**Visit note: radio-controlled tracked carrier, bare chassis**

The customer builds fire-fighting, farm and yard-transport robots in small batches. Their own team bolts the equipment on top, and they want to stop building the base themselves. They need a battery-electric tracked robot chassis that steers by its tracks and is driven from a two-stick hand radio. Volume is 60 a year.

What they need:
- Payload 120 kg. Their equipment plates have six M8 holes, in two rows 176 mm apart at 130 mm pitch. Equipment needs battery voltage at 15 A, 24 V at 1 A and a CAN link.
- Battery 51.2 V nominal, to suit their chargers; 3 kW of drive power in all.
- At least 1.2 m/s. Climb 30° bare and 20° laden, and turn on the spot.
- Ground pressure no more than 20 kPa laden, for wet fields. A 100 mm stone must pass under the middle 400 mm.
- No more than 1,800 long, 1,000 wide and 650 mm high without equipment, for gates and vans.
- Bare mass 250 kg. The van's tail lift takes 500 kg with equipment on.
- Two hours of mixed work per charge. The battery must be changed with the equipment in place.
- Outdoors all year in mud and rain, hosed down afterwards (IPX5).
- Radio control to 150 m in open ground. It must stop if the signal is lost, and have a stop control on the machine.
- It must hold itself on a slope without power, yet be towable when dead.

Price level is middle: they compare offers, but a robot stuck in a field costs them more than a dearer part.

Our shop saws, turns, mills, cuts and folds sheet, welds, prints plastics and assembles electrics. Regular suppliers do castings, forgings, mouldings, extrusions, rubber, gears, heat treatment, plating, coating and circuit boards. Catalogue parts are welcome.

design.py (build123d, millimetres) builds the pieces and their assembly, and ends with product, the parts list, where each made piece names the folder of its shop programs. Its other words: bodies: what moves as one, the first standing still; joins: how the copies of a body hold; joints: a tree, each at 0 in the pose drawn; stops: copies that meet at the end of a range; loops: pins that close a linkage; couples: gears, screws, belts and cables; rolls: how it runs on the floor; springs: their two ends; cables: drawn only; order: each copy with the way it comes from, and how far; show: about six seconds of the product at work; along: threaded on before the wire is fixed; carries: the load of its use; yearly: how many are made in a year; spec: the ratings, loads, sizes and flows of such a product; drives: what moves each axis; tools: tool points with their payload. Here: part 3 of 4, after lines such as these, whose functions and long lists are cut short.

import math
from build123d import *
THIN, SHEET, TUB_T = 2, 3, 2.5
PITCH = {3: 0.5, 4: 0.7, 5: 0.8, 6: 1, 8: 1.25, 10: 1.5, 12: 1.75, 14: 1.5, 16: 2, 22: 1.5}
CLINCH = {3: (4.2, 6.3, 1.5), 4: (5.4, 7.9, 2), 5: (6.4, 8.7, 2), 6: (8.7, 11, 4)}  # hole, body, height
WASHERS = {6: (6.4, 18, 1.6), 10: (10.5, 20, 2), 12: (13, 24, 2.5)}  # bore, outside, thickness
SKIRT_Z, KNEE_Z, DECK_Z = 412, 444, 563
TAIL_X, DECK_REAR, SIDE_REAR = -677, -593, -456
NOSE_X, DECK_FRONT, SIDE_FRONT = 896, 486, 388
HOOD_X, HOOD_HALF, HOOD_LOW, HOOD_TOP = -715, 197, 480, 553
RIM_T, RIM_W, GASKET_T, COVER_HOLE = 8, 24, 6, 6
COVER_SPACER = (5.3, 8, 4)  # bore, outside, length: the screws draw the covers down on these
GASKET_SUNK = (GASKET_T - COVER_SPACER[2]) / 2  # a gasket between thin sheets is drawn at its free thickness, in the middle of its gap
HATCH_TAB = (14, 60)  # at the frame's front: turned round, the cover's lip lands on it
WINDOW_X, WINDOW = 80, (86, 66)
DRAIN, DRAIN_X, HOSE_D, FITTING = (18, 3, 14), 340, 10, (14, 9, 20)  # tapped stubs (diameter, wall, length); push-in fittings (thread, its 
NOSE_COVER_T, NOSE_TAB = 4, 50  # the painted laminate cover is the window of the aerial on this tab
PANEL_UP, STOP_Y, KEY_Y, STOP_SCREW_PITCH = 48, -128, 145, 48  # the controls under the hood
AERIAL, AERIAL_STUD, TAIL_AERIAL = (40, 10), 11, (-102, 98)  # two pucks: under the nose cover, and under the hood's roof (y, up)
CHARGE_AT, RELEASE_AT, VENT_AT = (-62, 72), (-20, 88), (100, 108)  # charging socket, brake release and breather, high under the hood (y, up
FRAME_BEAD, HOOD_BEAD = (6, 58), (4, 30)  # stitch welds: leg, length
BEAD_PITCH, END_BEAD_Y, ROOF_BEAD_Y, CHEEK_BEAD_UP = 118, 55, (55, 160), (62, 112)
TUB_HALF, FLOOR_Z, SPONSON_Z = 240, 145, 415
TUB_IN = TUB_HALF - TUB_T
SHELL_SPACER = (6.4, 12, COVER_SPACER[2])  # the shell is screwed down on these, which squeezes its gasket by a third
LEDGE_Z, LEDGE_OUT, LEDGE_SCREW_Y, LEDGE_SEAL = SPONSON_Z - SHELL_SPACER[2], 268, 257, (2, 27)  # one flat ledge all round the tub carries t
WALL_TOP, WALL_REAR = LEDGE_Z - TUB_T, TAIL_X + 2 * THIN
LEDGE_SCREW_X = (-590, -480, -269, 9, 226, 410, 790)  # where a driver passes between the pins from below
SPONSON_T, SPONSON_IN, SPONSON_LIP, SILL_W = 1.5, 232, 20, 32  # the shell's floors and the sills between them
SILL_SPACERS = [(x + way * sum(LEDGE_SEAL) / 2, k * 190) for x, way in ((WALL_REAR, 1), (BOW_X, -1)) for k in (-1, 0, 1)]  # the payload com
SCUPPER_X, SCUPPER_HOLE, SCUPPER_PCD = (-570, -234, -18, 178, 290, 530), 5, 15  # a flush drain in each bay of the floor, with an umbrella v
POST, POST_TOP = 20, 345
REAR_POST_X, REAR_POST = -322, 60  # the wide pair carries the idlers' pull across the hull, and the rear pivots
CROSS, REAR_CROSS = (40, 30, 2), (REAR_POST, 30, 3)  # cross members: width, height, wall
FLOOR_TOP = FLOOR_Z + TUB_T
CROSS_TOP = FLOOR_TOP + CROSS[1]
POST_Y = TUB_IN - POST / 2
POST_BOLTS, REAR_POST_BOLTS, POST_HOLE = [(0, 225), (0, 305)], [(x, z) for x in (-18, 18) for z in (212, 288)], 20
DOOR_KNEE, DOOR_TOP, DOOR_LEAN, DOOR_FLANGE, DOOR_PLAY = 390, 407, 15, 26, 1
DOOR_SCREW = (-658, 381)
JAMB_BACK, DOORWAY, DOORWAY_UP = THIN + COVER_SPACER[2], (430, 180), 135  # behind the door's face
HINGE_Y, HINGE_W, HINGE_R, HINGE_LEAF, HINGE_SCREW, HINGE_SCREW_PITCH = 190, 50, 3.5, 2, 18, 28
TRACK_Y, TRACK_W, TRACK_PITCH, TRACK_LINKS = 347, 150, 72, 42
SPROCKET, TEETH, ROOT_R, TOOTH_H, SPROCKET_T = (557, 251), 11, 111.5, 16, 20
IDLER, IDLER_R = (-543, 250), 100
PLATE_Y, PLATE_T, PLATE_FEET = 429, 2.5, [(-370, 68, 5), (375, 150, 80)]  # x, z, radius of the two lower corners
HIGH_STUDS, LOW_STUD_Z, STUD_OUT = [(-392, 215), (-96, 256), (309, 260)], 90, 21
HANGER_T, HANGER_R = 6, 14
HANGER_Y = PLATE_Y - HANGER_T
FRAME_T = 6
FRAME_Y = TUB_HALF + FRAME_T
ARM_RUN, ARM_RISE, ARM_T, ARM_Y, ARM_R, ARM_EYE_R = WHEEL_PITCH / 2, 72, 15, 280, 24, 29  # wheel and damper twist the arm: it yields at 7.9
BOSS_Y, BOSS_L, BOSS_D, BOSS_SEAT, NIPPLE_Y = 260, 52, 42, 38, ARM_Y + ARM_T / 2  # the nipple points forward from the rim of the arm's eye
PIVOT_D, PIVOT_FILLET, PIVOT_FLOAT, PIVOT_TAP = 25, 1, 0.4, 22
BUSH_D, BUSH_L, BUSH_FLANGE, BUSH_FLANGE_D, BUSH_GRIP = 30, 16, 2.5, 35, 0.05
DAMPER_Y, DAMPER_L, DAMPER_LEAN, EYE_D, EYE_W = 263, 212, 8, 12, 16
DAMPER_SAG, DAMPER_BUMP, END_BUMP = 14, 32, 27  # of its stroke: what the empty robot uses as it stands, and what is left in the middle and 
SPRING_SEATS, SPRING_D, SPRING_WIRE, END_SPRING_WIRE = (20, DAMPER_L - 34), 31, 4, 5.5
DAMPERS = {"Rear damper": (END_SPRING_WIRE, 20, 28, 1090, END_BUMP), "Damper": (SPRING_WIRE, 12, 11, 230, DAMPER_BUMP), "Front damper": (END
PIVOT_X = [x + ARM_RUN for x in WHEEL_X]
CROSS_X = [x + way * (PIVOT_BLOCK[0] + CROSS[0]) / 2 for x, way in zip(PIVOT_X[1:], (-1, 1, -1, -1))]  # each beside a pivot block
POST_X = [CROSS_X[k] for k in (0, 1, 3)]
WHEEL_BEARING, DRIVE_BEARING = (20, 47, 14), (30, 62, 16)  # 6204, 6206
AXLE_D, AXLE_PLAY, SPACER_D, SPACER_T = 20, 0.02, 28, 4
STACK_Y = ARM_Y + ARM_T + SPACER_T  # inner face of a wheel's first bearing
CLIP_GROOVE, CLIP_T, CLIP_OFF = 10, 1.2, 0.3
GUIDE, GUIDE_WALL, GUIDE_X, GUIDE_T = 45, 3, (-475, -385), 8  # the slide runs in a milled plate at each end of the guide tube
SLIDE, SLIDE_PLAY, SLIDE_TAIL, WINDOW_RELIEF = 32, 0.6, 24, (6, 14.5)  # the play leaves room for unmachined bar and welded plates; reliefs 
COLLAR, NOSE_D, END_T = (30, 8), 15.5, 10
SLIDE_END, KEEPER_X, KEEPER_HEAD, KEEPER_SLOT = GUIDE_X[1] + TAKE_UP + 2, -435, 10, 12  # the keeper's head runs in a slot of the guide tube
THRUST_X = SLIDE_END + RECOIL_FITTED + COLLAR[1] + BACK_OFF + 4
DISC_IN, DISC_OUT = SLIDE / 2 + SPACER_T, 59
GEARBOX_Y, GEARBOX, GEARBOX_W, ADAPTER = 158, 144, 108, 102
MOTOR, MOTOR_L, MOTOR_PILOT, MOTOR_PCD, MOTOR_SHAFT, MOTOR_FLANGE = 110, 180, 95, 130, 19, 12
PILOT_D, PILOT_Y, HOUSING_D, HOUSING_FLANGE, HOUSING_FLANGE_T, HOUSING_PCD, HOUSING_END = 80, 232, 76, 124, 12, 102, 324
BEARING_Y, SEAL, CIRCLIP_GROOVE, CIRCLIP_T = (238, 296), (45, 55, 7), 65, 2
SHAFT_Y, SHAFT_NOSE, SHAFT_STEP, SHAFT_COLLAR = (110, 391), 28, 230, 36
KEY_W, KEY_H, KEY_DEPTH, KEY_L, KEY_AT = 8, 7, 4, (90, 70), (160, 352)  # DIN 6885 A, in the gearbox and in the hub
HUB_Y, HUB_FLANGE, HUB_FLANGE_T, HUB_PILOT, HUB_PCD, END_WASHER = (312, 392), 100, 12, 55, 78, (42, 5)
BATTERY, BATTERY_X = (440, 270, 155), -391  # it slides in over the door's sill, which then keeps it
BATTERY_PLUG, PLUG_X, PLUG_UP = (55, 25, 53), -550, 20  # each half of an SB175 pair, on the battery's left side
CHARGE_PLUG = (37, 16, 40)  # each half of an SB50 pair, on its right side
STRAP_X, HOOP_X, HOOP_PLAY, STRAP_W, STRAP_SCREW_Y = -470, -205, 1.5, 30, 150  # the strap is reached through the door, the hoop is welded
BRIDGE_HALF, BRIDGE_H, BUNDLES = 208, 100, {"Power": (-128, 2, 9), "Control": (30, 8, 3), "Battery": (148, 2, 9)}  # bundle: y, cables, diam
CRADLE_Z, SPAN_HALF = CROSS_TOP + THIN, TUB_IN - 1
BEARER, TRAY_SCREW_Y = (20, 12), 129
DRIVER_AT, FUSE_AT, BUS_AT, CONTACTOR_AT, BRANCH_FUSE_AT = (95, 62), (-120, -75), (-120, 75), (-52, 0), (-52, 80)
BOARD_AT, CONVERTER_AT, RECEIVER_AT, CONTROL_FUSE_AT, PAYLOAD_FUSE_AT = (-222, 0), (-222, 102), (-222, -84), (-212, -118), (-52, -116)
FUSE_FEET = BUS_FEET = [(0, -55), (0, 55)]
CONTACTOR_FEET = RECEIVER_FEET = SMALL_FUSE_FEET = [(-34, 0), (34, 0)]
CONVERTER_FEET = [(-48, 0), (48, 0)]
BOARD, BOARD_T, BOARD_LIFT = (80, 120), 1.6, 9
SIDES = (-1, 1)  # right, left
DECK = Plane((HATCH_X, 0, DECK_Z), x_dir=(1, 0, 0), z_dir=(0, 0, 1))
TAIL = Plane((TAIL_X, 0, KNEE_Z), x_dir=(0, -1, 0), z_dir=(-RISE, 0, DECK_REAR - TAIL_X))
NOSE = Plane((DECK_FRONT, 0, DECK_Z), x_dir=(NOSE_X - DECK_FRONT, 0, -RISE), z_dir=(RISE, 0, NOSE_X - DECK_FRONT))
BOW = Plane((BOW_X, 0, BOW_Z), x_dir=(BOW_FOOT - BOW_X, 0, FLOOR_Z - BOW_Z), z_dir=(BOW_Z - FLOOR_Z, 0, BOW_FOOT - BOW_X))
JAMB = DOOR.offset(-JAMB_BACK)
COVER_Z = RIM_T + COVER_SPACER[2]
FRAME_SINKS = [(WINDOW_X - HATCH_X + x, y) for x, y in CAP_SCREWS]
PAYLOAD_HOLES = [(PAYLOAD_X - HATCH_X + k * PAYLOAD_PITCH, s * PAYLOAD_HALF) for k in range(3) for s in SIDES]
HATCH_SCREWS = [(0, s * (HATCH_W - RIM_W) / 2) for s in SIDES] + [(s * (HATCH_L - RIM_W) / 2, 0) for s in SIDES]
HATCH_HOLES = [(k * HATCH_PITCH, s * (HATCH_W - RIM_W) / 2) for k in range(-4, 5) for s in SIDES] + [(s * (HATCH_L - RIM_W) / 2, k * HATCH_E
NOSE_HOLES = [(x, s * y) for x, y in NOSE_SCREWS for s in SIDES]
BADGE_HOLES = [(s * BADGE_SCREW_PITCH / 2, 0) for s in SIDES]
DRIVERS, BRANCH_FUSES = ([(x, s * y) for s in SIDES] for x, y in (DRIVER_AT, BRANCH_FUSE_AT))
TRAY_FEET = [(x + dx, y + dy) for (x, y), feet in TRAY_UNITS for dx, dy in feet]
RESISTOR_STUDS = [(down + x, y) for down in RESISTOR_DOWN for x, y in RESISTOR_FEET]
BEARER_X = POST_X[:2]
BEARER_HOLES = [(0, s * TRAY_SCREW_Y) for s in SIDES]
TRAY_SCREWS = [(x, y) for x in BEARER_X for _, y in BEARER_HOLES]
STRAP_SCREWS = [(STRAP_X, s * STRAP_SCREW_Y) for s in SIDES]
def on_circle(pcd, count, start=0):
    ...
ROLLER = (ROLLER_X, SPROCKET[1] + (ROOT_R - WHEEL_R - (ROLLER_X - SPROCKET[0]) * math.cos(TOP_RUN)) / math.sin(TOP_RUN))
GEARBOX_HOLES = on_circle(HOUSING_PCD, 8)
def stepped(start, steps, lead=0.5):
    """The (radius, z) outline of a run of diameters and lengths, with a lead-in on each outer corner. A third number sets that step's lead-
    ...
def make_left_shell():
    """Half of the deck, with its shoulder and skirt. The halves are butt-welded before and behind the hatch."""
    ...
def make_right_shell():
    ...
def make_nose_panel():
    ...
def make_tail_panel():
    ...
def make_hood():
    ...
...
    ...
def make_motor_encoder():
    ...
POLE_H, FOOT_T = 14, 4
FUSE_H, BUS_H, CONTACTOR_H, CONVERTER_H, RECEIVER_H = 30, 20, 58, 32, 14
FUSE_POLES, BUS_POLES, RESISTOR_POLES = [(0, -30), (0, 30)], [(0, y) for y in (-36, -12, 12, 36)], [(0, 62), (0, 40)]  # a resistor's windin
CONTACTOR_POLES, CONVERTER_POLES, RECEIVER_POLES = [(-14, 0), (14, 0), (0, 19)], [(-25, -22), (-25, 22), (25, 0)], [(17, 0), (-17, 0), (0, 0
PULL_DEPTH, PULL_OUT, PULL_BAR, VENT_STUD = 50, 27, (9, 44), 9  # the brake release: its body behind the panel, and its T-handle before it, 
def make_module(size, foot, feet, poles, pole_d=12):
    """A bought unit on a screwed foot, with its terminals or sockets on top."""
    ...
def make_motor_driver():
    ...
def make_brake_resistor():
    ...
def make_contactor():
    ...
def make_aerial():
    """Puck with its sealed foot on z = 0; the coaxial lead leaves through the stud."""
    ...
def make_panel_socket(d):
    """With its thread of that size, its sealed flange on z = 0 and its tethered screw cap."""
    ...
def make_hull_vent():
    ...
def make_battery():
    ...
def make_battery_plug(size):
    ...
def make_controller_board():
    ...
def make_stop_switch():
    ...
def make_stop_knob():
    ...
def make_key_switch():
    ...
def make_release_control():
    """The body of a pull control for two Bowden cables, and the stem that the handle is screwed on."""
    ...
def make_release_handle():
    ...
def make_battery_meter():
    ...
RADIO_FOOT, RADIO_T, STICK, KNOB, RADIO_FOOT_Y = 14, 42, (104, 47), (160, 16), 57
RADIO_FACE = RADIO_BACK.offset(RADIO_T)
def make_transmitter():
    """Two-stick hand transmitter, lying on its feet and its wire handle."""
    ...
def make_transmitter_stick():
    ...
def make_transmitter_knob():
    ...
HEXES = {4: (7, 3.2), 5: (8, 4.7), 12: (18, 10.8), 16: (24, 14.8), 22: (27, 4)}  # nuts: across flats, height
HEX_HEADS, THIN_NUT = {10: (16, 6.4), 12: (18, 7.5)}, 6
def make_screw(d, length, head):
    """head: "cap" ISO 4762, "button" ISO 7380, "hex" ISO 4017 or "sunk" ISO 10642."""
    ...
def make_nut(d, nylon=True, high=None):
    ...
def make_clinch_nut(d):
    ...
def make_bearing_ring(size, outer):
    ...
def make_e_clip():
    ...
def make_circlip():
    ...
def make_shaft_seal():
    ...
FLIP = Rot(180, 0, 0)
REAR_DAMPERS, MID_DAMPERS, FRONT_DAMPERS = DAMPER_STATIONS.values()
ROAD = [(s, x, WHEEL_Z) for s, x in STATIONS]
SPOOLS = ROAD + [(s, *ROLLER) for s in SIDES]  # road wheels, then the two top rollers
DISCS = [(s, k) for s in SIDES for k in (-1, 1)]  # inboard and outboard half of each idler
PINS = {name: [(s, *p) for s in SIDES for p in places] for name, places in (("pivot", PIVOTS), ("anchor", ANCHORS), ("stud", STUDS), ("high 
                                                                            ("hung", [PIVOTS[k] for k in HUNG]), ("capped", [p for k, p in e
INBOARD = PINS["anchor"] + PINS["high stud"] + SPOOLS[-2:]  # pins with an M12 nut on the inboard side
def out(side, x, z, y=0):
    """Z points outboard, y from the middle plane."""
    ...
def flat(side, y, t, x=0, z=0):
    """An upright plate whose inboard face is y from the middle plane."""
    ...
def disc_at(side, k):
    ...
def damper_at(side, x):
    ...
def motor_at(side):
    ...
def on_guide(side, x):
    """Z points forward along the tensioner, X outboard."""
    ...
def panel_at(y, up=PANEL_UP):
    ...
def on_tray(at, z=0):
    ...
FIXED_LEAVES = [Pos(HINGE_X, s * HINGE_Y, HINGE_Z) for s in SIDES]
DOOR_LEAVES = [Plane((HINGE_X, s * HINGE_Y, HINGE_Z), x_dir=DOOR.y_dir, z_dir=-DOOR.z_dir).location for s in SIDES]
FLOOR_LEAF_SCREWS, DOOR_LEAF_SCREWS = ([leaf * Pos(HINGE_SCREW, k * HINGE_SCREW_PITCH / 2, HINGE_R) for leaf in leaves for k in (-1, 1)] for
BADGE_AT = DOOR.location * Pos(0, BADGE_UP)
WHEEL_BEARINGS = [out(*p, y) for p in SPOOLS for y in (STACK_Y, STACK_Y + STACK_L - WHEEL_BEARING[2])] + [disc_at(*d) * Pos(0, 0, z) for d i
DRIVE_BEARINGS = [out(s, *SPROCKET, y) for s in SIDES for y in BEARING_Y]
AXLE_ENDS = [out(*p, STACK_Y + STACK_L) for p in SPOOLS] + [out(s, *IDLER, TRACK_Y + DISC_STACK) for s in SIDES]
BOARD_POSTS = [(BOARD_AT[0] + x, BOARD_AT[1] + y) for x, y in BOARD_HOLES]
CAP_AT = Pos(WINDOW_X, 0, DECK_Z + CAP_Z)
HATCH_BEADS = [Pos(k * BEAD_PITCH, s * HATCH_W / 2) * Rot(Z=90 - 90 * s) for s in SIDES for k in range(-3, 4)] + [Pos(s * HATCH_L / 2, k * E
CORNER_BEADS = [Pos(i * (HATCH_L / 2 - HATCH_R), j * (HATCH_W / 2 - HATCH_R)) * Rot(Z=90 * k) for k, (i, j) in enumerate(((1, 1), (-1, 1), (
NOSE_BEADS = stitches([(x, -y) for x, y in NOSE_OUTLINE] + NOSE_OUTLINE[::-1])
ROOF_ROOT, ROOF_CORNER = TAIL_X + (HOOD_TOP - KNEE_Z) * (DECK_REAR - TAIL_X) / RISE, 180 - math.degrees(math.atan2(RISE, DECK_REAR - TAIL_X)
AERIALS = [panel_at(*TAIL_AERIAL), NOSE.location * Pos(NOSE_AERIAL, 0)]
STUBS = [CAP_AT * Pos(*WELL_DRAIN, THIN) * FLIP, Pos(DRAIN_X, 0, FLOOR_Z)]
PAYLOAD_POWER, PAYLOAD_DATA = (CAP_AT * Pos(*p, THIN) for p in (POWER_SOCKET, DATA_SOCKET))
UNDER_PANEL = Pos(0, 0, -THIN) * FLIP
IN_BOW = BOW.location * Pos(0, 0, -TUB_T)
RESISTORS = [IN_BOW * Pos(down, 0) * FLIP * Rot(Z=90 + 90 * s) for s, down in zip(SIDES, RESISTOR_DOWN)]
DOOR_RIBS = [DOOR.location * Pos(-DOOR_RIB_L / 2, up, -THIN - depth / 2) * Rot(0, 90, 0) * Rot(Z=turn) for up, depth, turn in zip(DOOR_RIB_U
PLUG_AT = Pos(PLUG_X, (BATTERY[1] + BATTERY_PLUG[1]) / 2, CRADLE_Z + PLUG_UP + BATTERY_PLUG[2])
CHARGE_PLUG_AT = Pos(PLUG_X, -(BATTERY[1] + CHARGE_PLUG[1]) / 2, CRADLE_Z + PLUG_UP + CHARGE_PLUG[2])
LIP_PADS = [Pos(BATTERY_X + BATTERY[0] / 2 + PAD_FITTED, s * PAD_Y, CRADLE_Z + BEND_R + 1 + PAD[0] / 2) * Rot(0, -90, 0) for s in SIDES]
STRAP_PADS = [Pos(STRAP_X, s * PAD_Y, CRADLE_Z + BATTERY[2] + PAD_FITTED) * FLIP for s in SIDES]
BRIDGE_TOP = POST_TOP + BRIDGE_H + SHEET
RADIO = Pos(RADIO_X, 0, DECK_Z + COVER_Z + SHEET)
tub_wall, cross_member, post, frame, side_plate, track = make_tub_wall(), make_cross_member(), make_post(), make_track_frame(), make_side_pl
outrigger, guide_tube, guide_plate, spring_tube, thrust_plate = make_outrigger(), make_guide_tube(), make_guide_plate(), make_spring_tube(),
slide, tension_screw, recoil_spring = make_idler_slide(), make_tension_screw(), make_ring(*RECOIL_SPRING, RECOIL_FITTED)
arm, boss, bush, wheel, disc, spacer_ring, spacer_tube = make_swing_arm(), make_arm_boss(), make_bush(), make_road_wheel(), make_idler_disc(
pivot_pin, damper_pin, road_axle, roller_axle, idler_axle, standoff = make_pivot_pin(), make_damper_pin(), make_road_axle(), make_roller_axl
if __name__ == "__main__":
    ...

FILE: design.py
    pivot_block, pivot_washer, nipple, low_standoff, hanger, weld_stud = make_pivot_block(), make_pivot_washer(), make_grease_nipple(), make_low_standoff(), make_stud_hanger(), make_round(stepped(0, [(12, HANGER_T + STUD_OUT, 1)]))
    damper_body, damper_rod, end_rod, damper_spring, end_spring, e_clip, axle_washer = make_damper_body(), make_damper_rod(DAMPER_BUMP), make_damper_rod(END_BUMP), make_damper_spring(SPRING_WIRE), make_damper_spring(END_SPRING_WIRE), make_e_clip(), make_axle_washer()
    sprocket, hub, shaft, housing, end_washer, circlip, seal = make_sprocket(), make_sprocket_hub(), make_drive_shaft(), make_bearing_housing(), make_end_washer(), make_circlip(), make_shaft_seal()
    gearbox_case, gearbox_input, gearbox_output, saddle, sleeve, keys = make_gearbox_case(), make_gearbox_input(), make_gearbox_output(), make_gearbox_saddle(), make_bearing_sleeve(), [make_key(length) for length in KEY_L]
    stator, rotor, brake, encoder, driver = make_motor_stator(), make_motor_rotor(), make_motor_brake(), make_motor_encoder(), make_motor_driver()
    resistor, small_fuse = make_brake_resistor(), make_module((50, 24, FUSE_H), (82, 24), SMALL_FUSE_FEET, CONTACTOR_POLES[:2], 9)
    fixed_leaf, door_leaf, stick, knob, board_post = make_hinge_leaf(True), make_hinge_leaf(False), make_transmitter_stick(), make_transmitter_knob(), make_ring(3, 4.2, BOARD_LIFT + SHEET)
    wheel_inner, wheel_outer, drive_inner, drive_outer = (make_bearing_ring(size, outer) for size in (WHEEL_BEARING, DRIVE_BEARING) for outer in (False, True))
    rear_post, payload_nut, battery_pad, cover_spacer, door_shim = make_rear_post(), make_payload_nut(), make_battery_pad(), make_ring(*COVER_SPACER), make_ring(*WASHERS[6][:2], DOOR_PLAY)
    hatch_lip, bearer, aerial, drain_stub, floor_stud = make_hatch_lip(), make_tray_bearer(), make_aerial(), make_drain_stub(), make_round(stepped(0, [(4, 12, 0)]))
    shell_sill, shell_spacer, drain_valve, hose_fitting, door_rib, power_socket = make_shell_sill(), make_ring(*SHELL_SPACER), make_drain_valve(), make_hose_fitting(), make_door_rib(), make_panel_socket(22)
    frame_bead, corner_bead, roof_bead, cheek_bead = make_weld_bead(*FRAME_BEAD), make_corner_bead(), make_weld_bead(HOOD_BEAD[0], FRAME_BEAD[1], ROOF_CORNER), make_weld_bead(*HOOD_BEAD)
    washer = {d: make_ring(*sizes) for d, sizes in WASHERS.items()}
    lock_nut, clinch = {d: make_nut(d) for d in (5, 12)}, {d: make_clinch_nut(d) for d in CLINCH}
    cap = {size: make_screw(*size, "cap") for size in ((4, 10), (6, 12), (6, 16), (6, 25), (8, 25), (8, 30), (8, 35))}
    button = {size: make_screw(*size, "button") for size in ((3, 6), (3, 8), (5, 6), (5, 12), (5, 14), (6, 10))}
    bolt, pivot_bolt, sunk_screw, cap_screw = make_screw(10, 25, "hex"), make_screw(12, 20, "hex"), make_screw(8, 20, "sunk"), make_screw(4, 16, "sunk")
    small_nut, plain_nut, thin_nut, panel_nut = make_nut(4, nylon=False), make_nut(16, nylon=False), make_nut(12, nylon=False, high=THIN_NUT), make_nut(22, nylon=False)
    assembly = Compound(children=[
        Location() * make_tub_floor(),  # Tub floor-1
        flat(-1, TUB_IN, TUB_T) * tub_wall,  # Right tub wall-1
        flat(1, TUB_IN, TUB_T) * tub_wall,  # Left tub wall-1
        Pos(0, 0, WALL_TOP) * make_tub_ledge(),  # Tub ledge-1
        Pos(0, 0, LEDGE_Z - GASKET_SUNK) * make_shell_gasket(),  # Shell gasket-1
        *[Pos(x, 0, FLOOR_Z) * drain_valve for x in SCUPPER_X],  # Drain valve
        *[Pos(x, TUB_IN, CROSS_TOP - CROSS[1] / 2) * Rot(90, 0, 0) * cross_member for x in CROSS_X],  # Cross member
        *[Pos(x, s * POST_Y, CROSS_TOP) * post for s in SIDES for x in POST_X],  # Post
        Pos(REAR_POST_X, TUB_IN - POST, CROSS_TOP - CROSS[1] / 2) * Rot(90, 0, 0) * make_rear_cross_member(),  # Rear cross member-1
        *[Pos(REAR_POST_X, s * POST_Y, FLOOR_TOP) * rear_post for s in SIDES],  # Rear post
        *[Pos(x, s * POST_Y, FLOOR_TOP) * pivot_block for s in SIDES for x in PIVOT_X[1:]],  # Pivot block
        *[Pos(SPROCKET[0], s * GEARBOX_Y, FLOOR_TOP) * saddle for s in SIDES],  # Gearbox saddle
        Location() * make_door_jamb(),  # Door jamb-1
        JAMB.location * Pos(0, DOORWAY_UP, -GASKET_SUNK) * make_door_gasket(),  # Door gasket-1
        Pos(0, 0, CROSS_TOP) * make_battery_cradle(),  # Battery cradle-1
        Pos(HOOP_X, 0, CRADLE_Z) * make_battery_hoop(),  # Battery hoop-1
        Location() * make_right_shell(),  # Right shell-1
        Location() * make_left_shell(),  # Left shell-1
        Location() * make_nose_panel(),  # Nose panel-1
        Location() * make_tail_panel(),  # Tail panel-1
        Location() * make_hood(),  # Hood-1
        *[Pos(ROOF_ROOT, s * y, HOOD_TOP) * Rot(Z=90) * roof_bead for s in SIDES for y in ROOF_BEAD_Y],  # Roof weld
        *[TAIL.location * Pos(s * HOOD_HALF, up) * Rot(Z=-90 * s) * cheek_bead for s in SIDES for up in CHEEK_BEAD_UP],  # Cheek weld
        Pos(0, 0, SPONSON_Z) * make_right_sponson_floor(),  # Right sponson floor-1
        Pos(0, 0, SPONSON_Z) * make_left_sponson_floor(),  # Left sponson floor-1
        *[Pos(x + way * (THIN + SILL_W / 2), 0, SPONSON_Z) * shell_sill for x, way in ((NOSE_X, -1), (TAIL_X, 1))],  # Shell sill
        *[Pos(x, s * LEDGE_SCREW_Y, LEDGE_Z) * shell_spacer for s in SIDES for x in LEDGE_SCREW_X],  # Shell spacer
        *[Pos(*p, LEDGE_Z) * shell_spacer for p in SILL_SPACERS],  # Sill spacer
        *[Pos(x, s * LEDGE_SCREW_Y, SPONSON_Z + SPONSON_T) * clinch[6] for s in SIDES for x in LEDGE_SCREW_X],  # Shell nut
        *[Pos(x, s * LEDGE_SCREW_Y, WALL_TOP) * FLIP * washer[6] for s in SIDES for x in LEDGE_SCREW_X],  # Shell washer
        *[Pos(x, s * LEDGE_SCREW_Y, WALL_TOP - WASHERS[6][2]) * FLIP * cap[6, 16] for s in SIDES for x in LEDGE_SCREW_X],  # Shell screw
        DECK.location * make_hatch_frame(),  # Hatch frame-1
        *[DECK.location * place * frame_bead for place in HATCH_BEADS],  # Hatch weld
        *[DECK.location * place * corner_bead for place in CORNER_BEADS],  # Corner weld
        DECK.offset(RIM_T).location * make_hatch_gasket(),  # Hatch gasket-1
        DECK.offset(COVER_Z).location * make_hatch_cover(),  # Hatch cover-1
        *[DECK.offset(COVER_Z).location * Pos(-HATCH_TAB[0] / 2, 0) * Rot(Z=turn) * hatch_lip for turn in (0, 180)],  # Hatch lip
        Pos(WINDOW_X, 0, DECK_Z + COVER_Z - GASKET_T) * make_window_gasket(),  # Window gasket-1
        CAP_AT * Pos(0, 0, THIN) * make_window_collar(),  # Window collar-1
        CAP_AT * make_window_cap(),  # Window cap-1
        *[DECK.location * Pos(*p, -2 * THIN) * FLIP * clinch[4] for p in FRAME_SINKS],  # Cap nut
        *[DECK.location * Pos(*p, RIM_T) * cap_screw for p in FRAME_SINKS],  # Cap screw
        PAYLOAD_POWER * power_socket,  # Payload power socket-1
        PAYLOAD_DATA * make_panel_socket(12),  # Payload data socket-1
        PAYLOAD_DATA * UNDER_PANEL * thin_nut,  # Data socket nut-1
        *[place * drain_stub for place in STUBS],  # Drain stub
        *[place * Pos(0, 0, DRAIN[2]) * hose_fitting for place in STUBS],  # Hose fitting
        *[DECK.location * Pos(*p, COVER_Z) * FLIP * payload_nut for p in PAYLOAD_HOLES],  # Payload nut
        *[DECK.location * Pos(*p, RIM_T) * cover_spacer for p in HATCH_HOLES],  # Hatch spacer
        *[DECK.location * Pos(*p, COVER_Z + SHEET) * button[5, 12] for p in HATCH_SCREWS],  # Hatch screw
        NOSE.location * make_nose_frame(),  # Nose frame-1
        *[NOSE.location * place * frame_bead for place in NOSE_BEADS],  # Nose weld
        NOSE.offset(RIM_T).location * make_nose_gasket(),  # Nose gasket-1
        NOSE.offset(COVER_Z).location * make_nose_cover(),  # Nose cover-1
        *[NOSE.location * Pos(*p, RIM_T) * cover_spacer for p in NOSE_HOLES],  # Nose spacer
        *[NOSE.location * Pos(*p, COVER_Z + NOSE_COVER_T) * button[5, 14] for p in NOSE_HOLES],  # Nose screw
        Location() * make_rear_door(),  # Rear door-1
        *[place * door_rib for place in DOOR_RIBS],  # Door rib
        BADGE_AT * make_badge(),  # Badge-1
        *[BADGE_AT * Pos(*p, SHEET) * button[3, 8] for p in BADGE_HOLES],  # Badge screw
        *[BADGE_AT * Pos(*p, -THIN) * FLIP * clinch[3] for p in BADGE_HOLES],  # Badge nut
        *[place * fixed_leaf for place in FIXED_LEAVES],  # Hinge fixed leaf
        *[place * door_leaf for place in DOOR_LEAVES],  # Hinge door leaf
        *[place * Pos(0, 0, -HINGE_LEAF) * FLIP * button[5, 12] for place in FLOOR_LEAF_SCREWS],  # Hinge screw
        *[place * Pos(0, 0, TUB_T) * lock_nut[5] for place in FLOOR_LEAF_SCREWS],  # Hinge nut
        *[place * Pos(0, 0, -HINGE_LEAF) * FLIP * button[5, 6] for place in DOOR_LEAF_SCREWS],  # Leaf screw
        *[place * Pos(0, 0, THIN) * clinch[5] for place in DOOR_LEAF_SCREWS],  # Leaf nut
        *[out(s, *DOOR_SCREW, TUB_HALF + DOOR_PLAY + THIN) * button[6, 10] for s in SIDES],  # Door screw
        *[out(s, *DOOR_SCREW, TUB_HALF) * door_shim for s in SIDES],  # Door shim
        *[out(s, *DOOR_SCREW, TUB_IN) * FLIP * clinch[6] for s in SIDES],  # Door nut
        *[flat(s, TUB_HALF, FRAME_T) * frame for s in SIDES],  # Track frame
        *[out(*p, FRAME_Y) * washer[10] for p in PINS["bolt"]],  # Frame washer
        *[out(*p, FRAME_Y + WASHERS[10][2]) * bolt for p in PINS["bolt"]],  # Frame bolt
        *[out(s, REAR_POST_X, IDLER[1], FRAME_Y) * outrigger for s in SIDES],  # Outrigger
        *[on_guide(s, GUIDE_X[0] + GUIDE_T) * guide_tube for s in SIDES],  # Guide tube
        *[on_guide(s, x) * guide_plate for s in SIDES for x in (GUIDE_X[0], GUIDE_X[1] - GUIDE_T)],  # Guide plate
        *[on_guide(s, GUIDE_X[1]) * spring_tube for s in SIDES],  # Spring tube
        *[on_guide(s, THRUST_X) * thrust_plate for s in SIDES],  # Thrust plate
        *[on_guide(s, THRUST_X) * tension_screw for s in SIDES],  # Tension screw
        *[on_guide(s, THRUST_X + END_T) * plain_nut for s in SIDES],  # Tension lock nut
        *[on_guide(s, SLIDE_END) * recoil_spring for s in SIDES],  # Recoil spring
        *[Pos(IDLER[0], s * TRACK_Y, IDLER[1]) * (FLIP if s < 0 else Location()) * slide for s in SIDES],  # Idler slide
        *[out(s, KEEPER_X, IDLER[1], TRACK_Y + SLIDE / 2) * cap[6, 12] for s in SIDES],  # Keeper screw
        *[out(s, *IDLER, TRACK_Y) * idler_axle for s in SIDES],  # Idler axle
        *[disc_at(*d) * disc for d in DISCS],  # Idler disc
        *[disc_at(*d) * Pos(0, 0, z) * spacer_ring for d in DISCS for z in (SLIDE / 2, DISC_IN + WHEEL_BEARING[2])],  # Idler spacer
        *[out(*p) * pivot_pin for p in PINS["pivot"]],  # Pivot pin
        *[out(*p, PIVOT_END) * pivot_washer for p in PINS["pivot"]],  # Pivot washer
        *[out(*p, PIVOT_END + SPACER_T) * pivot_bolt for p in PINS["capped"]],  # Pivot bolt
        *[out(*p) * low_standoff for p in PINS["hung"]],  # Low standoff
        *[out(*p, HANGER_Y) * Rot(Z=90 + 90 * p[0]) * hanger for p in PINS["low stud"]],  # Stud hanger
        *[out(*p, HANGER_Y) * weld_stud for p in PINS["low stud"]],  # Hanger stud
        *[out(*p, PLATE_Y) * sunk_screw for p in PINS["hung"]],  # Hanger screw
        *[out(*p) * damper_pin for p in PINS["anchor"]],  # Damper pin
        *[out(*p) * standoff for p in PINS["high stud"]],  # Standoff
        *[out(s, *ROLLER) * roller_axle for s in SIDES],  # Roller axle
        *[out(*p, TUB_IN) * FLIP * washer[12] for p in INBOARD],  # Pin washer
        *[out(*p, TUB_IN - WASHERS[12][2]) * FLIP * lock_nut[12] for p in INBOARD],  # Pin nut
        *[flat(s, ARM_Y, ARM_T, x, z) * arm for s, x, z in ROAD],  # Swing arm
        *[out(*p) * boss for p in PINS["pivot"]],  # Arm boss
        *[out(*p, NIPPLE_Y) * Pos(ARM_EYE_R, 0) * Rot(0, 90, 0) * nipple for p in PINS["pivot"]],  # Grease nipple
        *[out(*p, y) * turn * bush for p in PINS["pivot"] for y, turn in ((BOSS_Y, Location()), (BOSS_Y + BOSS_L, FLIP))],  # Pivot bush
        *[out(*p) * road_axle for p in ROAD],  # Road axle
        *[out(*p, ARM_Y + ARM_T) * spacer_ring for p in ROAD],  # Spacer ring
        *[out(*p, TRACK_Y) * wheel for p in SPOOLS],  # Road wheel
        *[out(*p, STACK_Y + WHEEL_BEARING[2]) * spacer_tube for p in SPOOLS],  # Spacer tube
        *[place * wheel_inner for place in WHEEL_BEARINGS],  # Wheel bearing inner
        *[place * wheel_outer for place in WHEEL_BEARINGS],  # Wheel bearing outer
        *[place * axle_washer for place in AXLE_ENDS],  # Axle washer
        *[place * Pos(0, 0, SPACER_T) * lock_nut[12] for place in AXLE_ENDS],  # Axle nut
        *[damper_at(*p) * damper_body for p in MID_DAMPERS],  # Damper body
        *[damper_at(*p) * damper_rod for p in MID_DAMPERS],  # Damper rod
        *[damper_at(*p) * Pos(0, 0, -SPRING_SEATS[1]) * damper_spring for p in MID_DAMPERS],  # Damper spring
        *[damper_at(*p) * damper_body for p in REAR_DAMPERS],  # Rear damper body
        *[damper_at(*p) * end_rod for p in REAR_DAMPERS],  # Rear damper rod
        *[damper_at(*p) * Pos(0, 0, -SPRING_SEATS[1]) * end_spring for p in REAR_DAMPERS],  # Rear damper spring
        *[damper_at(*p) * damper_body for p in FRONT_DAMPERS],  # Front damper body
        *[damper_at(*p) * end_rod for p in FRONT_DAMPERS],  # Front damper rod
        *[damper_at(*p) * Pos(0, 0, -SPRING_SEATS[1]) * end_spring for p in FRONT_DAMPERS],  # Front damper spring
        *[out(*p, EYE_OUT) * e_clip for p in PINS["anchor"]],  # Upper clip
        *[out(*p, EYE_IN - CLIP_T) * e_clip for p in ROAD],  # Lower clip
        *[out(s, *SPROCKET) * housing for s in SIDES],  # Bearing housing
        *[out(*p, FRAME_Y + HOUSING_FLANGE_T) * cap[8, 35] for p in PINS["housing"]],  # Housing screw
        *[out(*p, FRAME_Y) * cap[8, 25] for p in PINS["gearbox"]],  # Gearbox screw
        *[place * drive_inner for place in DRIVE_BEARINGS],  # Drive bearing inner
        *[place * drive_outer for place in DRIVE_BEARINGS],  # Drive bearing outer
        *[out(s, *SPROCKET, BEARING_Y[0] + DRIVE_BEARING[2]) * sleeve for s in SIDES],  # Bearing sleeve
        *[out(s, *SPROCKET, BEARING_Y[0] - CIRCLIP_T) * circlip for s in SIDES],  # Circlip
        *[out(s, *SPROCKET, HOUSING_END - SEAL[2]) * seal for s in SIDES],  # Shaft seal
        *[out(s, *SPROCKET) * shaft for s in SIDES],  # Drive shaft
        *[out(s, *SPROCKET, KEY_AT[0]) * Pos(KEY_FLOORS[0], 0) * keys[0] for s in SIDES],  # Key
        *[out(s, *SPROCKET, KEY_AT[1]) * Pos(KEY_FLOORS[1], 0) * keys[1] for s in SIDES],  # Hub key
        *[out(s, *SPROCKET) * hub for s in SIDES],  # Sprocket hub
        *[out(s, *SPROCKET, SPROCKET_Y) * sprocket for s in SIDES],  # Sprocket
        *[out(s, *SPROCKET, SPROCKET_Y + SPROCKET_T) * Pos(*p) * cap[8, 30] for s in SIDES for p in on_circle(HUB_PCD, 6, 30)],  # Sprocket screw
        *[out(s, *SPROCKET, HUB_Y[1]) * end_washer for s in SIDES],  # End washer
        *[out(s, *SPROCKET, HUB_Y[1] + END_WASHER[1]) * bolt for s in SIDES],  # End bolt
        *[out(s, *SPROCKET, GEARBOX_Y) * gearbox_case for s in SIDES],  # Gearbox case
        *[out(s, *SPROCKET, GEARBOX_Y) * gearbox_output for s in SIDES],  # Gearbox output
        *[motor_at(s) * gearbox_input for s in SIDES],  # Gearbox input
        *[motor_at(s) * stator for s in SIDES],  # Motor stator
        *[motor_at(s) * rotor for s in SIDES],  # Motor rotor
        *[motor_at(s) * brake for s in SIDES],  # Motor brake
        *[motor_at(s) * encoder for s in SIDES],  # Motor encoder
        *[motor_at(s) * Pos(*p, -MOTOR_FLANGE) * FLIP * cap[8, 25] for s in SIDES for p in on_circle(MOTOR_PCD, 4, 45)],  # Motor screw
        *[flat(s, TRACK_Y, 0) * track for s in SIDES],  # Track
        *[flat(s, PLATE_Y, PLATE_T) * side_plate for s in SIDES],  # Side plate
        *[out(*p, PLATE_Y + PLATE_T) * washer[12] for p in PINS["stud"]],  # Plate washer
        *[out(*p, PLATE_Y + PLATE_T + WASHERS[12][2]) * lock_nut[12] for p in PINS["stud"]],  # Plate nut
        Pos(BATTERY_X, 0, CRADLE_Z) * make_battery(),  # Battery-1
        PLUG_AT * make_battery_plug(BATTERY_PLUG),  # Battery plug-1
        CHARGE_PLUG_AT * make_battery_plug(CHARGE_PLUG),  # Charge plug-1
        Pos(STRAP_X, 0, CRADLE_Z) * make_battery_strap(),  # Battery strap-1
        *[place * battery_pad for place in LIP_PADS + STRAP_PADS],  # Battery pad
        *[Pos(*p, CRADLE_Z + THIN) * cap[6, 12] for p in STRAP_SCREWS],  # Strap screw
        *[Pos(*p, CROSS_TOP) * FLIP * clinch[6] for p in STRAP_SCREWS],  # Strap nut
        Pos(REAR_POST_X, 0, POST_TOP) * make_cable_bridge(),  # Cable bridge-1
        *[Pos(REAR_POST_X, s * POST_Y, POST_TOP + SHEET) * cap[6, 12] for s in SIDES],  # Bridge screw
        Pos(REAR_POST_X, BUNDLES["Power"][0], BRIDGE_TOP) * make_cable_tie(*BUNDLES["Power"][1:]),  # Power cable tie-1
        Pos(REAR_POST_X, BUNDLES["Control"][0], BRIDGE_TOP) * make_cable_tie(*BUNDLES["Control"][1:]),  # Control cable tie-1
        Pos(REAR_POST_X, BUNDLES["Battery"][0], BRIDGE_TOP) * make_cable_tie(*BUNDLES["Battery"][1:]),  # Battery cable tie-1
        *[BOW.location * Pos(*p) * FLIP * floor_stud for p in RESISTOR_STUDS],  # Resistor stud
        *[place * resistor for place in RESISTORS],  # Brake resistor
        *[IN_BOW * Pos(*p, -FOOT_T) * FLIP * small_nut for p in RESISTOR_STUDS],  # Resistor nut
        *[Pos(x, 0, POST_TOP) * bearer for x in BEARER_X],  # Tray bearer
        *[Pos(x, s * POST_Y, POST_TOP + BEARER[1]) * cap[6, 25] for x in BEARER_X for s in SIDES],  # Bearer screw
        on_tray((0, 0), -SHEET) * make_electronics_tray(),  # Electronics tray-1
        *[on_tray(p) * cap[6, 12] for p in TRAY_SCREWS],  # Tray screw
        *[on_tray(p, -SHEET) * FLIP * clinch[4] for p in TRAY_FEET],  # Tray nut
        *[on_tray(p, FOOT_T) * cap[4, 10] for p in TRAY_FEET],  # Foot screw
        *[on_tray(p) * driver for p in DRIVERS],  # Motor driver
        *[on_tray(p) * small_fuse for p in BRANCH_FUSES],  # Branch fuse

        on_tray(FUSE_AT) * make_module((36, 92, FUSE_H), (36, 124), FUSE_FEET, FUSE_POLES, 16),  # Main fuse-1
        on_tray(CONTROL_FUSE_AT) * small_fuse,  # Control fuse-1
        on_tray(PAYLOAD_FUSE_AT) * small_fuse,  # Payload fuse-1
        on_tray(BUS_AT) * make_module((28, 92, BUS_H), (28, 124), BUS_FEET, BUS_POLES, 16),  # Minus bar-1
        on_tray(CONTACTOR_AT) * make_contactor(),  # Contactor-1
        on_tray(CONVERTER_AT) * make_module((78, 74, CONVERTER_H), (108, 74), CONVERTER_FEET, CONVERTER_POLES),  # Converter-1
        on_tray(RECEIVER_AT) * make_module((52, 32, RECEIVER_H), (80, 20), RECEIVER_FEET, RECEIVER_POLES, 9),  # Receiver-1
        *[place * aerial for place in AERIALS],  # Aerial
        *[place * UNDER_PANEL * thin_nut for place in AERIALS],  # Aerial nut
        *[on_tray(p, -SHEET) * board_post for p in BOARD_POSTS],  # Board standoff
        on_tray(BOARD_AT, BOARD_LIFT) * make_controller_board(),  # Controller board-1
        *[on_tray(p, BOARD_LIFT + BOARD_T) * button[3, 6] for p in BOARD_POSTS],  # Board screw
        panel_at(STOP_Y) * make_stop_switch(),  # Stop switch-1
        panel_at(STOP_Y) * make_stop_knob(),  # Stop knob-1
        *[panel_at(STOP_Y + s * STOP_SCREW_PITCH / 2) * button[5, 12] for s in SIDES],  # Stop switch screw
        panel_at(KEY_Y) * make_key_switch(),  # Key switch-1
        panel_at(KEY_Y) * UNDER_PANEL * panel_nut,  # Key switch nut-1
        panel_at(*CHARGE_AT) * power_socket,  # Charging socket-1
        *[place * UNDER_PANEL * panel_nut for place in (panel_at(*CHARGE_AT), PAYLOAD_POWER)],  # Socket nut
        panel_at(*RELEASE_AT) * make_release_control(),  # Release control-1
        panel_at(*RELEASE_AT) * thin_nut,  # Release nut-1
        panel_at(*RELEASE_AT) * make_release_handle(),  # Release handle-1
        panel_at(*VENT_AT) * make_hull_vent(),  # Hull vent-1
        panel_at(*VENT_AT) * UNDER_PANEL * thin_nut,  # Vent nut-1
        panel_at(0) * make_battery_meter(),  # Battery meter-1
        RADIO * make_transmitter(),  # Transmitter-1
        *[RADIO * RADIO_FACE.location * Pos(STICK[0], s * STICK[1], -3) * stick for s in SIDES],  # Transmitter stick
        *[RADIO * RADIO_FACE.location * Pos(KNOB[0], s * KNOB[1]) * knob for s in SIDES],  # Transmitter knob
    ])


# The product
GREEN, BLACK, ZINC = "#77866a paint", "#1c1d1f paint", "zinc steel"
S235, S355, C45 = "mild steel S235", "structural steel S355", "steel C45"
FOAM = ("foam", "black rubber")  # closed-cell EPDM, 35 kPa at 30 per cent
X, Y, Z = Vector(1, 0, 0), Vector(0, 1, 0), Vector(0, 0, 1)
SIDE_NAME = {-1: "right", 1: "left"}


def made(name, material, finish, *threads, folder=None):
    return {name: {"folder": folder or name.lower().replace(" ", "_"), "material": material, "finish": finish, **({"threads": list(threads)} if threads else {})}}


def bought(what, *names, **more):
    return {name: {"bought": what, **more} for name in names}


def thread(d, start, end, male=True):
    """A thread between two points, or between two heights on the Z axis."""
    start, end = (list(p) if hasattr(p, "__iter__") else [0, 0, p] for p in (start, end))
    return {"male": male, "d": d, "pitch": PITCH[d], "from": start, "to": end}


def tapped(d, places, top, depth):
    return [thread(d, (*p, top), (*p, top - depth), False) for p in places]


def copies(name, count, group=0):
    """The group-th run of so many copies of a piece."""
    return [f"{name}-{group * count + k + 1}" for k in range(count)]


def put(names, way=Z, travel=60, **more):
    return {"put": [names] if isinstance(names, str) else names, "from": list(way), "travel": travel, **more}


def group(name, first, *steps):
    return {"group": name, "steps": [{"put": [first] if isinstance(first, str) else first}, *steps]}


def under_hood(name, depth):
    """It comes in level under the roof, and then enters the panel by so much."""
    return {"put": [name], "path": [list(TAIL.z_dir * (depth + 0.5)), list(-X * 120)]}


def hinge(name, on, at, axis=Y, **more):
    return {"name": name, "type": "hinge", "on": on, "moves": name, "at": list(at), "axis": list(axis), **more}


def bearing(k, kind="Wheel"):
    return [f"{kind} bearing inner-{k}", f"{kind} bearing outer-{k}"]


def run_out(d):
    return 1.5 * PITCH[d]


def end_threads(outline, first=None, last=None):
    """The threads on the ends of a pin: each runs from the tip to a run-out before its shoulder."""
    ends = [(d, [z for r, z in points if r > d / 2 + 0.01][0], points[0][1], way) for d, points, way in ((first, outline, -1), (last, outline[::-1], 1)) if d]
    return [thread(d, tip, shoulder + way * run_out(d)) for d, shoulder, tip, way in ends]


def post_threads(holes, height=None):
    """The threads across a post or pivot block, and the one in a post's top."""
    return [thread(d, (x, -POST / 2, z), (x, POST / 2, z), False) for d, x, z in holes] + (tapped(6, [(0, 0)], height, POST_HOLE - 4) if height else [])


MOTOR_NAME = "brushless servo motor, 110 frame, 48 V 1.5 kW 3000 rpm 4.8 N m, with 24 V 8 N m spring-applied brake, cable-worked hand release with break switch, and 2500-line encoder"
GEARBOX_NAME = "right-angle hypoid gearbox 30:1, size 063, 28 hollow output, 300 N m peak"
DAMPER_NAMES = {kind: f"coil-over damper {DAMPER_L + DAMPER_SAG} x {DAMPER_SAG + left} stroke, 12 eyes with sealed bushes, rubber bump and rebound stops, spring {wire} wire x {coils} coils, {rate} N/mm, preload {newtons - rate * DAMPER_SAG} N"
                for kind, (wire, coils, rate, newtons, left) in DAMPERS.items()}
BATTERY_NAME = "LiFePO4 battery 51.2 V 50 Ah, 150 A peak, with protection board, thermistor, fused SB50 charging plug and SB175 power plug"
STOP_NAME, KEY_NAME = "emergency stop battery disconnect switch ED250, 80 V 250 A, latching, with 24 V 5 A auxiliary break contact", "key switch 22 mm, 60 V 10 A"
RADIO_NAME, HINGE_NAME = "2.4 GHz two-stick radio transmitter", "constant-torque friction hinge 50 x 54 x 2, 3 N m"
RELEASE_NAME = "self-locking T-handle pull control, M12, push-button release, with two Bowden cables"
pieces = {
    **made("Tub floor", S235, GREEN), **made("Right tub wall", S235, GREEN, folder="tub_wall"), **made("Left tub wall", S235, GREEN, folder="tub_wall"), **made("Tub ledge", S235, GREEN), **made("Cross member", S235, GREEN), **made("Battery cradle", S235, GREEN),
    **made("Post", S235, GREEN, *post_threads(POST_HOLES, POST_TOP - CROSS_TOP)), **made("Rear post", S235, GREEN, *post_threads(REAR_POST_HOLES, POST_TOP - FLOOR_TOP)), **made("Pivot block", S355, GREEN, *post_threads(BLOCK_HOLES)),
    **made("Rear cross member", S235, GREEN), **made("Gearbox saddle", S235, GREEN), **made("Door jamb", S235, GREEN), **made("Battery hoop", S235, GREEN),
    **made("Window collar", S235, GREEN), **made("Window cap", S235, GREEN), **made("Drain stub", S235, GREEN, *tapped(FITTING[0], [(0, 0)], DRAIN[2], DRAIN[2])),
    **made("Right sponson floor", S235, GREEN), **made("Left sponson floor", S235, GREEN), **made("Shell sill", S235, GREEN), **made("Door rib", S235, GREEN),
    **made("Right shell", S235, GREEN), **made("Left shell", S235, GREEN), **made("Nose panel", S235, GREEN), **made("Tail panel", S235, GREEN), **made("Hood", S235, GREEN), **made("Rear door", S235, GREEN), **made("Side plate", S235, GREEN),
    **made("Hatch frame", S235, GREEN, *tapped(5, HATCH_HOLES, RIM_T, RIM_T)), **made("Nose frame", S235, GREEN, *tapped(5, NOSE_HOLES, RIM_T, RIM_T)),
    **made("Hatch cover", S235, GREEN), **made("Hatch lip", S235, GREEN), **made("Nose cover", "phenolic laminate", GREEN),  # glass-cloth grade
    **made("Hatch gasket", *FOAM), **made("Nose gasket", *FOAM), **made("Door gasket", *FOAM), **made("Shell gasket", *FOAM), **made("Window gasket", *FOAM),
    **made("Badge", "aluminium 5052-H32", "aluminium"), **made("Electronics tray", "aluminium 5052-H32", "aluminium"), **made("Cable bridge", "aluminium 5052-H32", "aluminium"), **made("Battery strap", S235, ZINC), **made("Controller board", "FR4", "green plastic"),
    **made("Tray bearer", "aluminium 6061-T6", "aluminium", *tapped(6, BEARER_HOLES, BEARER[1], BEARER[1])),
    **made("Track frame", S355, BLACK), **made("Outrigger", S235, BLACK), **made("Guide tube", S235, BLACK), **made("Guide plate", S355, BLACK), **made("Spring tube", S235, BLACK), **made("Thrust plate", S355, BLACK, *tapped(16, [(0, 0)], END_T, END_T)),
    **made("Swing arm", S355, BLACK, thread(6, *[(ARM_RUN + r, ARM_RISE, ARM_T / 2) for r in (ARM_EYE_R, BOSS_SEAT / 2)], False)), **made("Arm boss", S355, BLACK, thread(6, (BOSS_SEAT / 2, 0, NIPPLE_Y), (BUSH_D / 2, 0, NIPPLE_Y), False)),
    **made("Idler slide", C45, ZINC, thread(6, (KEEPER_X - IDLER[0], SLIDE / 2, 0), (KEEPER_X - IDLER[0], SLIDE / 2 - KEEPER_HOLE + 4, 0), False)),
    **made("Tension screw", C45, ZINC, thread(16, END_T + LOCK_L, COLLAR_Z + run_out(16))),
    **made("Pivot pin", C45, ZINC, *end_threads(PIVOT_PIN, 16), *tapped(12, [(0, 0)], PIVOT_END, PIVOT_TAP)), **made("Pivot washer", C45, ZINC),
    **made("Damper pin", C45, ZINC, *end_threads(DAMPER_PIN, 12)), **made("Standoff", C45, ZINC, *end_threads(STANDOFF, 12, 12)),
    **made("Low standoff", C45, ZINC, *end_threads(LOW_STANDOFF, 12), *tapped(8, [(0, 0)], HANGER_Y, PIVOT_TAP - 4)), **made("Stud hanger", S355, ZINC),
    **made("Road axle", "alloy steel 42CrMo4", ZINC, *end_threads(ROAD_AXLE, None, 12)), **made("Roller axle", C45, ZINC, *end_threads(ROLLER_AXLE, 12, 12)), **made("Idler axle", C45, ZINC, *end_threads(IDLER_AXLE, None, 12)),
    **made("Spacer ring", S355, ZINC), **made("Idler spacer", S355, ZINC, folder="spacer_ring"), **made("Spacer tube", S355, ZINC), **made("Bearing sleeve", S355, "blackened steel"), **made("End washer", C45, ZINC), **made("Axle washer", C45, ZINC),
    **made("Road wheel", "PA6", "#2a2b2e plastic"), **made("Idler disc", "PA6", "#2a2b2e plastic"),
    **made("Bearing housing", C45, "blackened steel"), **made("Sprocket", C45, BLACK), **made("Sprocket hub", C45, "blackened steel", *tapped(8, on_circle(HUB_PCD, 6, 30), SPROCKET_Y, HUB_FLANGE_T)),
    **made("Drive shaft", "alloy steel 42CrMo4", "steel", *tapped(10, [(0, 0)], SHAFT_Y[1], END_BOLT_DEPTH - 4)),
    **bought("endless rubber track belt 150 x 72 x 42, iron cores and steel cords", "Track", material="rubber NR", finish="#2e3036 rubber", grams=15000),
    **{f"{kind} {part}": {"bought": name, "material": "steel", "finish": "blackened steel", "grams": 190} for kind, name in DAMPER_NAMES.items() for part in ("body", "rod")},
    **{f"{kind} spring": {"bought": name, "material": "spring steel", "finish": BLACK, "grams": 120 if kind == "Damper" else 330} for kind, name in DAMPER_NAMES.items()},
    **bought("die spring ISO 10243, 32 x 102, extra heavy load, 193 N/mm", "Recoil spring", material="spring steel", finish="#e0b81e paint", grams=290),
    **bought("BEARING 6204", "Wheel bearing inner", "Wheel bearing outer"),  # sealed, 2RS
    **bought("sealed deep-groove ball bearing 6206-2RS, 30 x 62 x 16", "Drive bearing inner", "Drive bearing outer", material="bearing steel 100Cr6", finish="steel", grams=100),
    **bought("flanged sintered bronze bush 25 x 30 x 16", "Pivot bush", material="sintered bronze", finish="bronze"),
    **bought("grease nipple DIN 71412 A, M6 x 1", "Grease nipple", material="steel", finish=ZINC, threads=[thread(6, -5.5, 0)]),
    **bought("threaded weld stud M12 x 27", "Hanger stud", material=S235, finish=ZINC, threads=[thread(12, HANGER_T + STUD_OUT, HANGER_T)]),
    **bought("MAG welding wire G3Si1, as laid in a stitch weld", "Hatch weld", "Corner weld", "Nose weld", "Roof weld", "Cheek weld", material=S235, finish=GREEN),
    **bought("circlip DIN 472 62 x 2", "Circlip", material="spring steel", finish="blackened steel", flexible=True), **bought("DIN6799 10", "Upper clip", "Lower clip"),
    **bought("radial shaft seal 45 x 55 x 7", "Shaft seal", material="rubber NBR", finish="black rubber"),
    **bought("parallel key DIN 6885 A 8 x 7 x 90", "Key", material=C45, finish="steel"), **bought("parallel key DIN 6885 A 8 x 7 x 70", "Hub key", material=C45, finish="steel"),
    **bought(GEARBOX_NAME, "Gearbox case", material="aluminium A380", finish="#8f9aa3 paint", grams=3600,
             threads=tapped(8, GEARBOX_HOLES, GEARBOX_FACE, 20) + [thread(8, (-ADAPTER, y, z), (16 - ADAPTER, y, z), False) for y, z in on_circle(MOTOR_PCD, 4, 45)]),
    **bought(GEARBOX_NAME, "Gearbox output", material="steel", finish="steel", grams=2300), **bought(GEARBOX_NAME, "Gearbox input", material="steel", finish="steel", grams=250),
    **bought(MOTOR_NAME, "Motor stator", material="aluminium", finish=BLACK, grams=4200), **bought(MOTOR_NAME, "Motor rotor", material="steel", finish="steel", grams=1800),
    **bought(MOTOR_NAME, "Motor brake", material="steel", finish=ZINC, grams=1000), **bought(MOTOR_NAME, "Motor encoder", material="ABS", finish="black plastic", grams=120),
    **bought(BATTERY_NAME, "Battery", material="ABS", finish="#27456e plastic", grams=23000), **bought(BATTERY_NAME, "Battery plug", material="PC", finish="#2f5fb0 plastic", grams=180),
    **bought(BATTERY_NAME, "Charge plug", material="PC", finish="#2f5fb0 plastic", grams=40),
    **bought("brushless servo driver 48 V, 40 A rated, 80 A peak in the phases, with 60 V brake chopper and ready output", "Motor driver", material="aluminium", finish=BLACK, grams=1000),
    **bought("finned aluminium-housed brake resistor 3.3 ohm 1000 W, IP65, with 150 C break thermostat", "Brake resistor", material="aluminium", finish="aluminium", grams=1600),
    **bought("fuse 80 V 20 A in covered holder", "Payload fuse", material="PA6", finish="black plastic", grams=40),
    **bought("4-pole panel socket 80 V 25 A, IP68, M22, with tethered cap, for an elbow plug", "Charging socket", material="PA6", finish="black plastic", grams=35, threads=[thread(22, -10, 0)]),
    **bought("2-pole panel socket 80 V 25 A, IP68, M22, with tethered cap", "Payload power socket", material="PA6", finish="black plastic", grams=35, threads=[thread(22, -10, 0)]),
    **bought("5-pole M12 panel socket for CAN and 24 V, IP68, with tethered cap", "Payload data socket", material="brass", finish="black plastic", grams=20, threads=[thread(12, -10, 0)]),
    **bought(RELEASE_NAME, "Release control", material="zinc", finish=ZINC, grams=110, threads=[thread(12, 8, -THIN), thread(6, PULL_OUT - 6, PULL_OUT - 15)]),
    **bought(RELEASE_NAME, "Release handle", material="PA6", finish="black plastic", grams=8, threads=[thread(6, PULL_OUT - 15, PULL_OUT - 6, False)]),
    **bought("membrane breather vent M12, IP68", "Hull vent", material="PA6", finish="black plastic", threads=[thread(12, -VENT_STUD, 0)]),
    **bought("umbrella drain valve 28, for a 5 hole in 2.5 sheet", "Drain valve", material="silicone", finish="black rubber"),
    **bought("push-in fitting M14 x 1.5 for 10 tube, with O-ring", "Hose fitting", material="brass", finish="nickel", threads=[thread(FITTING[0], -FITTING[1], 0)]),
    **bought("spacer 6.4 x 12 x 4", "Shell spacer", "Sill spacer", material="steel", finish=ZINC),
    **bought("ANL fuse 80 V 150 A in covered holder", "Main fuse", material="PA6", finish="black plastic", grams=160), **bought("covered bus bar terminal 4 x M8, 250 A", "Minus bar", material="PA6", finish="black plastic", grams=150),
    **bought("fuse 80 V 7.5 A in covered holder", "Control fuse", material="PA6", finish="black plastic", grams=40), **bought("bolt-down fuse 70 V 60 A in covered holder", "Branch fuse", material="PA6", finish="black plastic", grams=60),
    **bought("cable tie 4.8 x 200", "Power cable tie", "Battery cable tie", material="PA6", finish="black plastic", flexible=True), **bought("cable tie 4.8 x 120", "Control cable tie", material="PA6", finish="black plastic", flexible=True),
    **bought("self-adhesive EPDM foam pad 25 x 60 x 6", "Battery pad", material="foam", finish="black rubber"),
    **bought("blind weld nut M8, 16 x 16", "Payload nut", material="steel", finish=GREEN, threads=[thread(8, 0, 12, False)]), **bought("spacer 5.3 x 8 x 4", "Hatch spacer", "Nose spacer", material="steel", finish=ZINC),
    **bought("shim washer 6.4 x 18 x 1", "Door shim", material="steel", finish=ZINC), **bought("large washer ISO 7093, 6.4 x 18 x 1.6", "Shell washer", material="steel", finish=ZINC),
    **bought("DC contactor 200 A, 24 V 0.3 A coil, with precharge resistor", "Contactor", material="PA6", finish="black plastic", grams=430),
    **bought("DC-DC converter 48 V to 24 V 5 A, fused input", "Converter", material="aluminium", finish="aluminium", grams=300),
    **bought("2.4 GHz diversity radio receiver 5 V, two coaxial sockets", "Receiver", material="ABS", finish="black plastic", grams=35),
    **bought("2.4 GHz puck aerial 40 x 10, IP67, M12 stud, with coaxial lead", "Aerial", material="ABS", finish="black plastic", grams=40, threads=[thread(12, -AERIAL_STUD, 0)]),
    **bought(STOP_NAME, "Stop switch", material="PA6", finish="black plastic", grams=450, threads=tapped(5, [(s * STOP_SCREW_PITCH / 2, 0) for s in SIDES], -THIN, 12) + [thread(10, 32, 22)]),
    **bought(STOP_NAME, "Stop knob", material="PA6", finish="#f0303c plastic", grams=40, threads=[thread(10, 22, 32, False)]),
    **bought(KEY_NAME, "Key switch", material="zinc", finish="black plastic", grams=70, threads=[thread(22, -14, 0)]),
    **bought("panel nut M22 x 1.5", "Key switch nut", "Socket nut", material="brass", finish="nickel", threads=[thread(22, 0, HEXES[22][1], False)]),
    **bought("snap-in battery meter 61 x 33, 8 to 70 V", "Battery meter", material="ABS", finish="#55555c plastic", grams=22),
    **bought(RADIO_NAME, "Transmitter", material="ABS", finish="white plastic", grams=520), **bought(RADIO_NAME, "Transmitter stick", material="aluminium", finish="#5a6070 paint", grams=8),
    **bought(RADIO_NAME, "Transmitter knob", material="ABS", finish="black plastic", grams=2),
    **bought(HINGE_NAME, "Hinge fixed leaf", "Hinge door leaf", material="steel", finish=BLACK),
    # Every screw and pin that has no lock nut gets medium-strength thread locker, which also seals those that enter the tub; the door's and the strap's screws get none.
    **bought("ISO4762 M4x10", "Foot screw"), **bought("ISO4762 M6x16", "Shell screw"), **bought("ISO4762 M6x12", "Strap screw", "Tray screw", "Bridge screw", "Keeper screw"), **bought("ISO4762 M6x25", "Bearer screw"),
    **bought("ISO4762 M8x25", "Motor screw", "Gearbox screw"), **bought("ISO4762 M8x30", "Sprocket screw"), **bought("ISO4762 M8x35", "Housing screw"),
    **bought("ISO4017 M10x25", "Frame bolt", "End bolt", finish=ZINC), **bought("ISO4017 M12x20", "Pivot bolt", finish=ZINC), **bought("ISO10642 M8x20", "Hanger screw", finish=ZINC), **bought("ISO10642 M4x16", "Cap screw", finish=ZINC),
    **bought("ISO7380 M3x6", "Board screw"), **bought("ISO7380 M3x8", "Badge screw", finish=ZINC), **bought("ISO7380 M5x6", "Leaf screw", finish=ZINC),
    **bought("ISO7380 M5x12", "Hinge screw", "Hatch screw", "Stop switch screw", finish=ZINC), **bought("ISO7380 M5x14", "Nose screw", finish=ZINC), **bought("ISO7380 M6x10", "Door screw", finish=GREEN),
    **bought("ISO4032 M4", "Resistor nut", finish=ZINC), **bought("ISO7040 M5", "Hinge nut", finish=ZINC), **bought("ISO7040 M12", "Pin nut", "Axle nut", "Plate nut", finish=ZINC),
    **bought("ISO4035 M12", "Aerial nut", "Data socket nut", "Release nut", "Vent nut", finish=ZINC), **bought("ISO4032 M16", "Tension lock nut", finish=ZINC), **bought("ISO7089 M10", "Frame washer", finish=ZINC), **bought("ISO7089 M12", "Pin washer", "Plate washer", finish=ZINC),
    **bought("CLINCH M3", "Badge nut"), **bought("CLINCH M4", "Tray nut", "Cap nut"), **bought("CLINCH M5", "Leaf nut"), **bought("CLINCH M6", "Shell nut", "Door nut", "Strap nut"),
    **bought("STANDOFF M3x12", "Board standoff"), **bought("STUD M4x12", "Resistor stud"),
}

bodies = {"hull": ["Tub floor-1"], "door": ["Rear door-1", "Badge-1", *copies("Door rib", 2), *copies("Hinge door leaf", 2), *copies("Leaf screw", 4), *copies("Leaf nut", 4), *copies("Badge screw", 2), *copies("Badge nut", 2)]}
joints, stops, loops, couples, springs, drives = [], [], [], [], [], []
WALLS = {-1: "Right tub wall-1", 1: "Left tub wall-1"}
SPONSONS = {-1: "Right sponson floor-1", 1: "Left sponson floor-1"}
SHELLS, END_PANELS = {-1: "Right shell-1", 1: "Left shell-1"}, ["Nose panel-1", "Tail panel-1"]
CROSS_MEMBERS, HATCH_WELDS = copies("Cross member", len(CROSS_X)), copies("Hatch weld", len(HATCH_BEADS)) + copies("Corner weld", 4)
NOSE_WELDS, HOOD_WELDS = copies("Nose weld", len(NOSE_BEADS)), copies("Roof weld", 4) + copies("Cheek weld", 4)
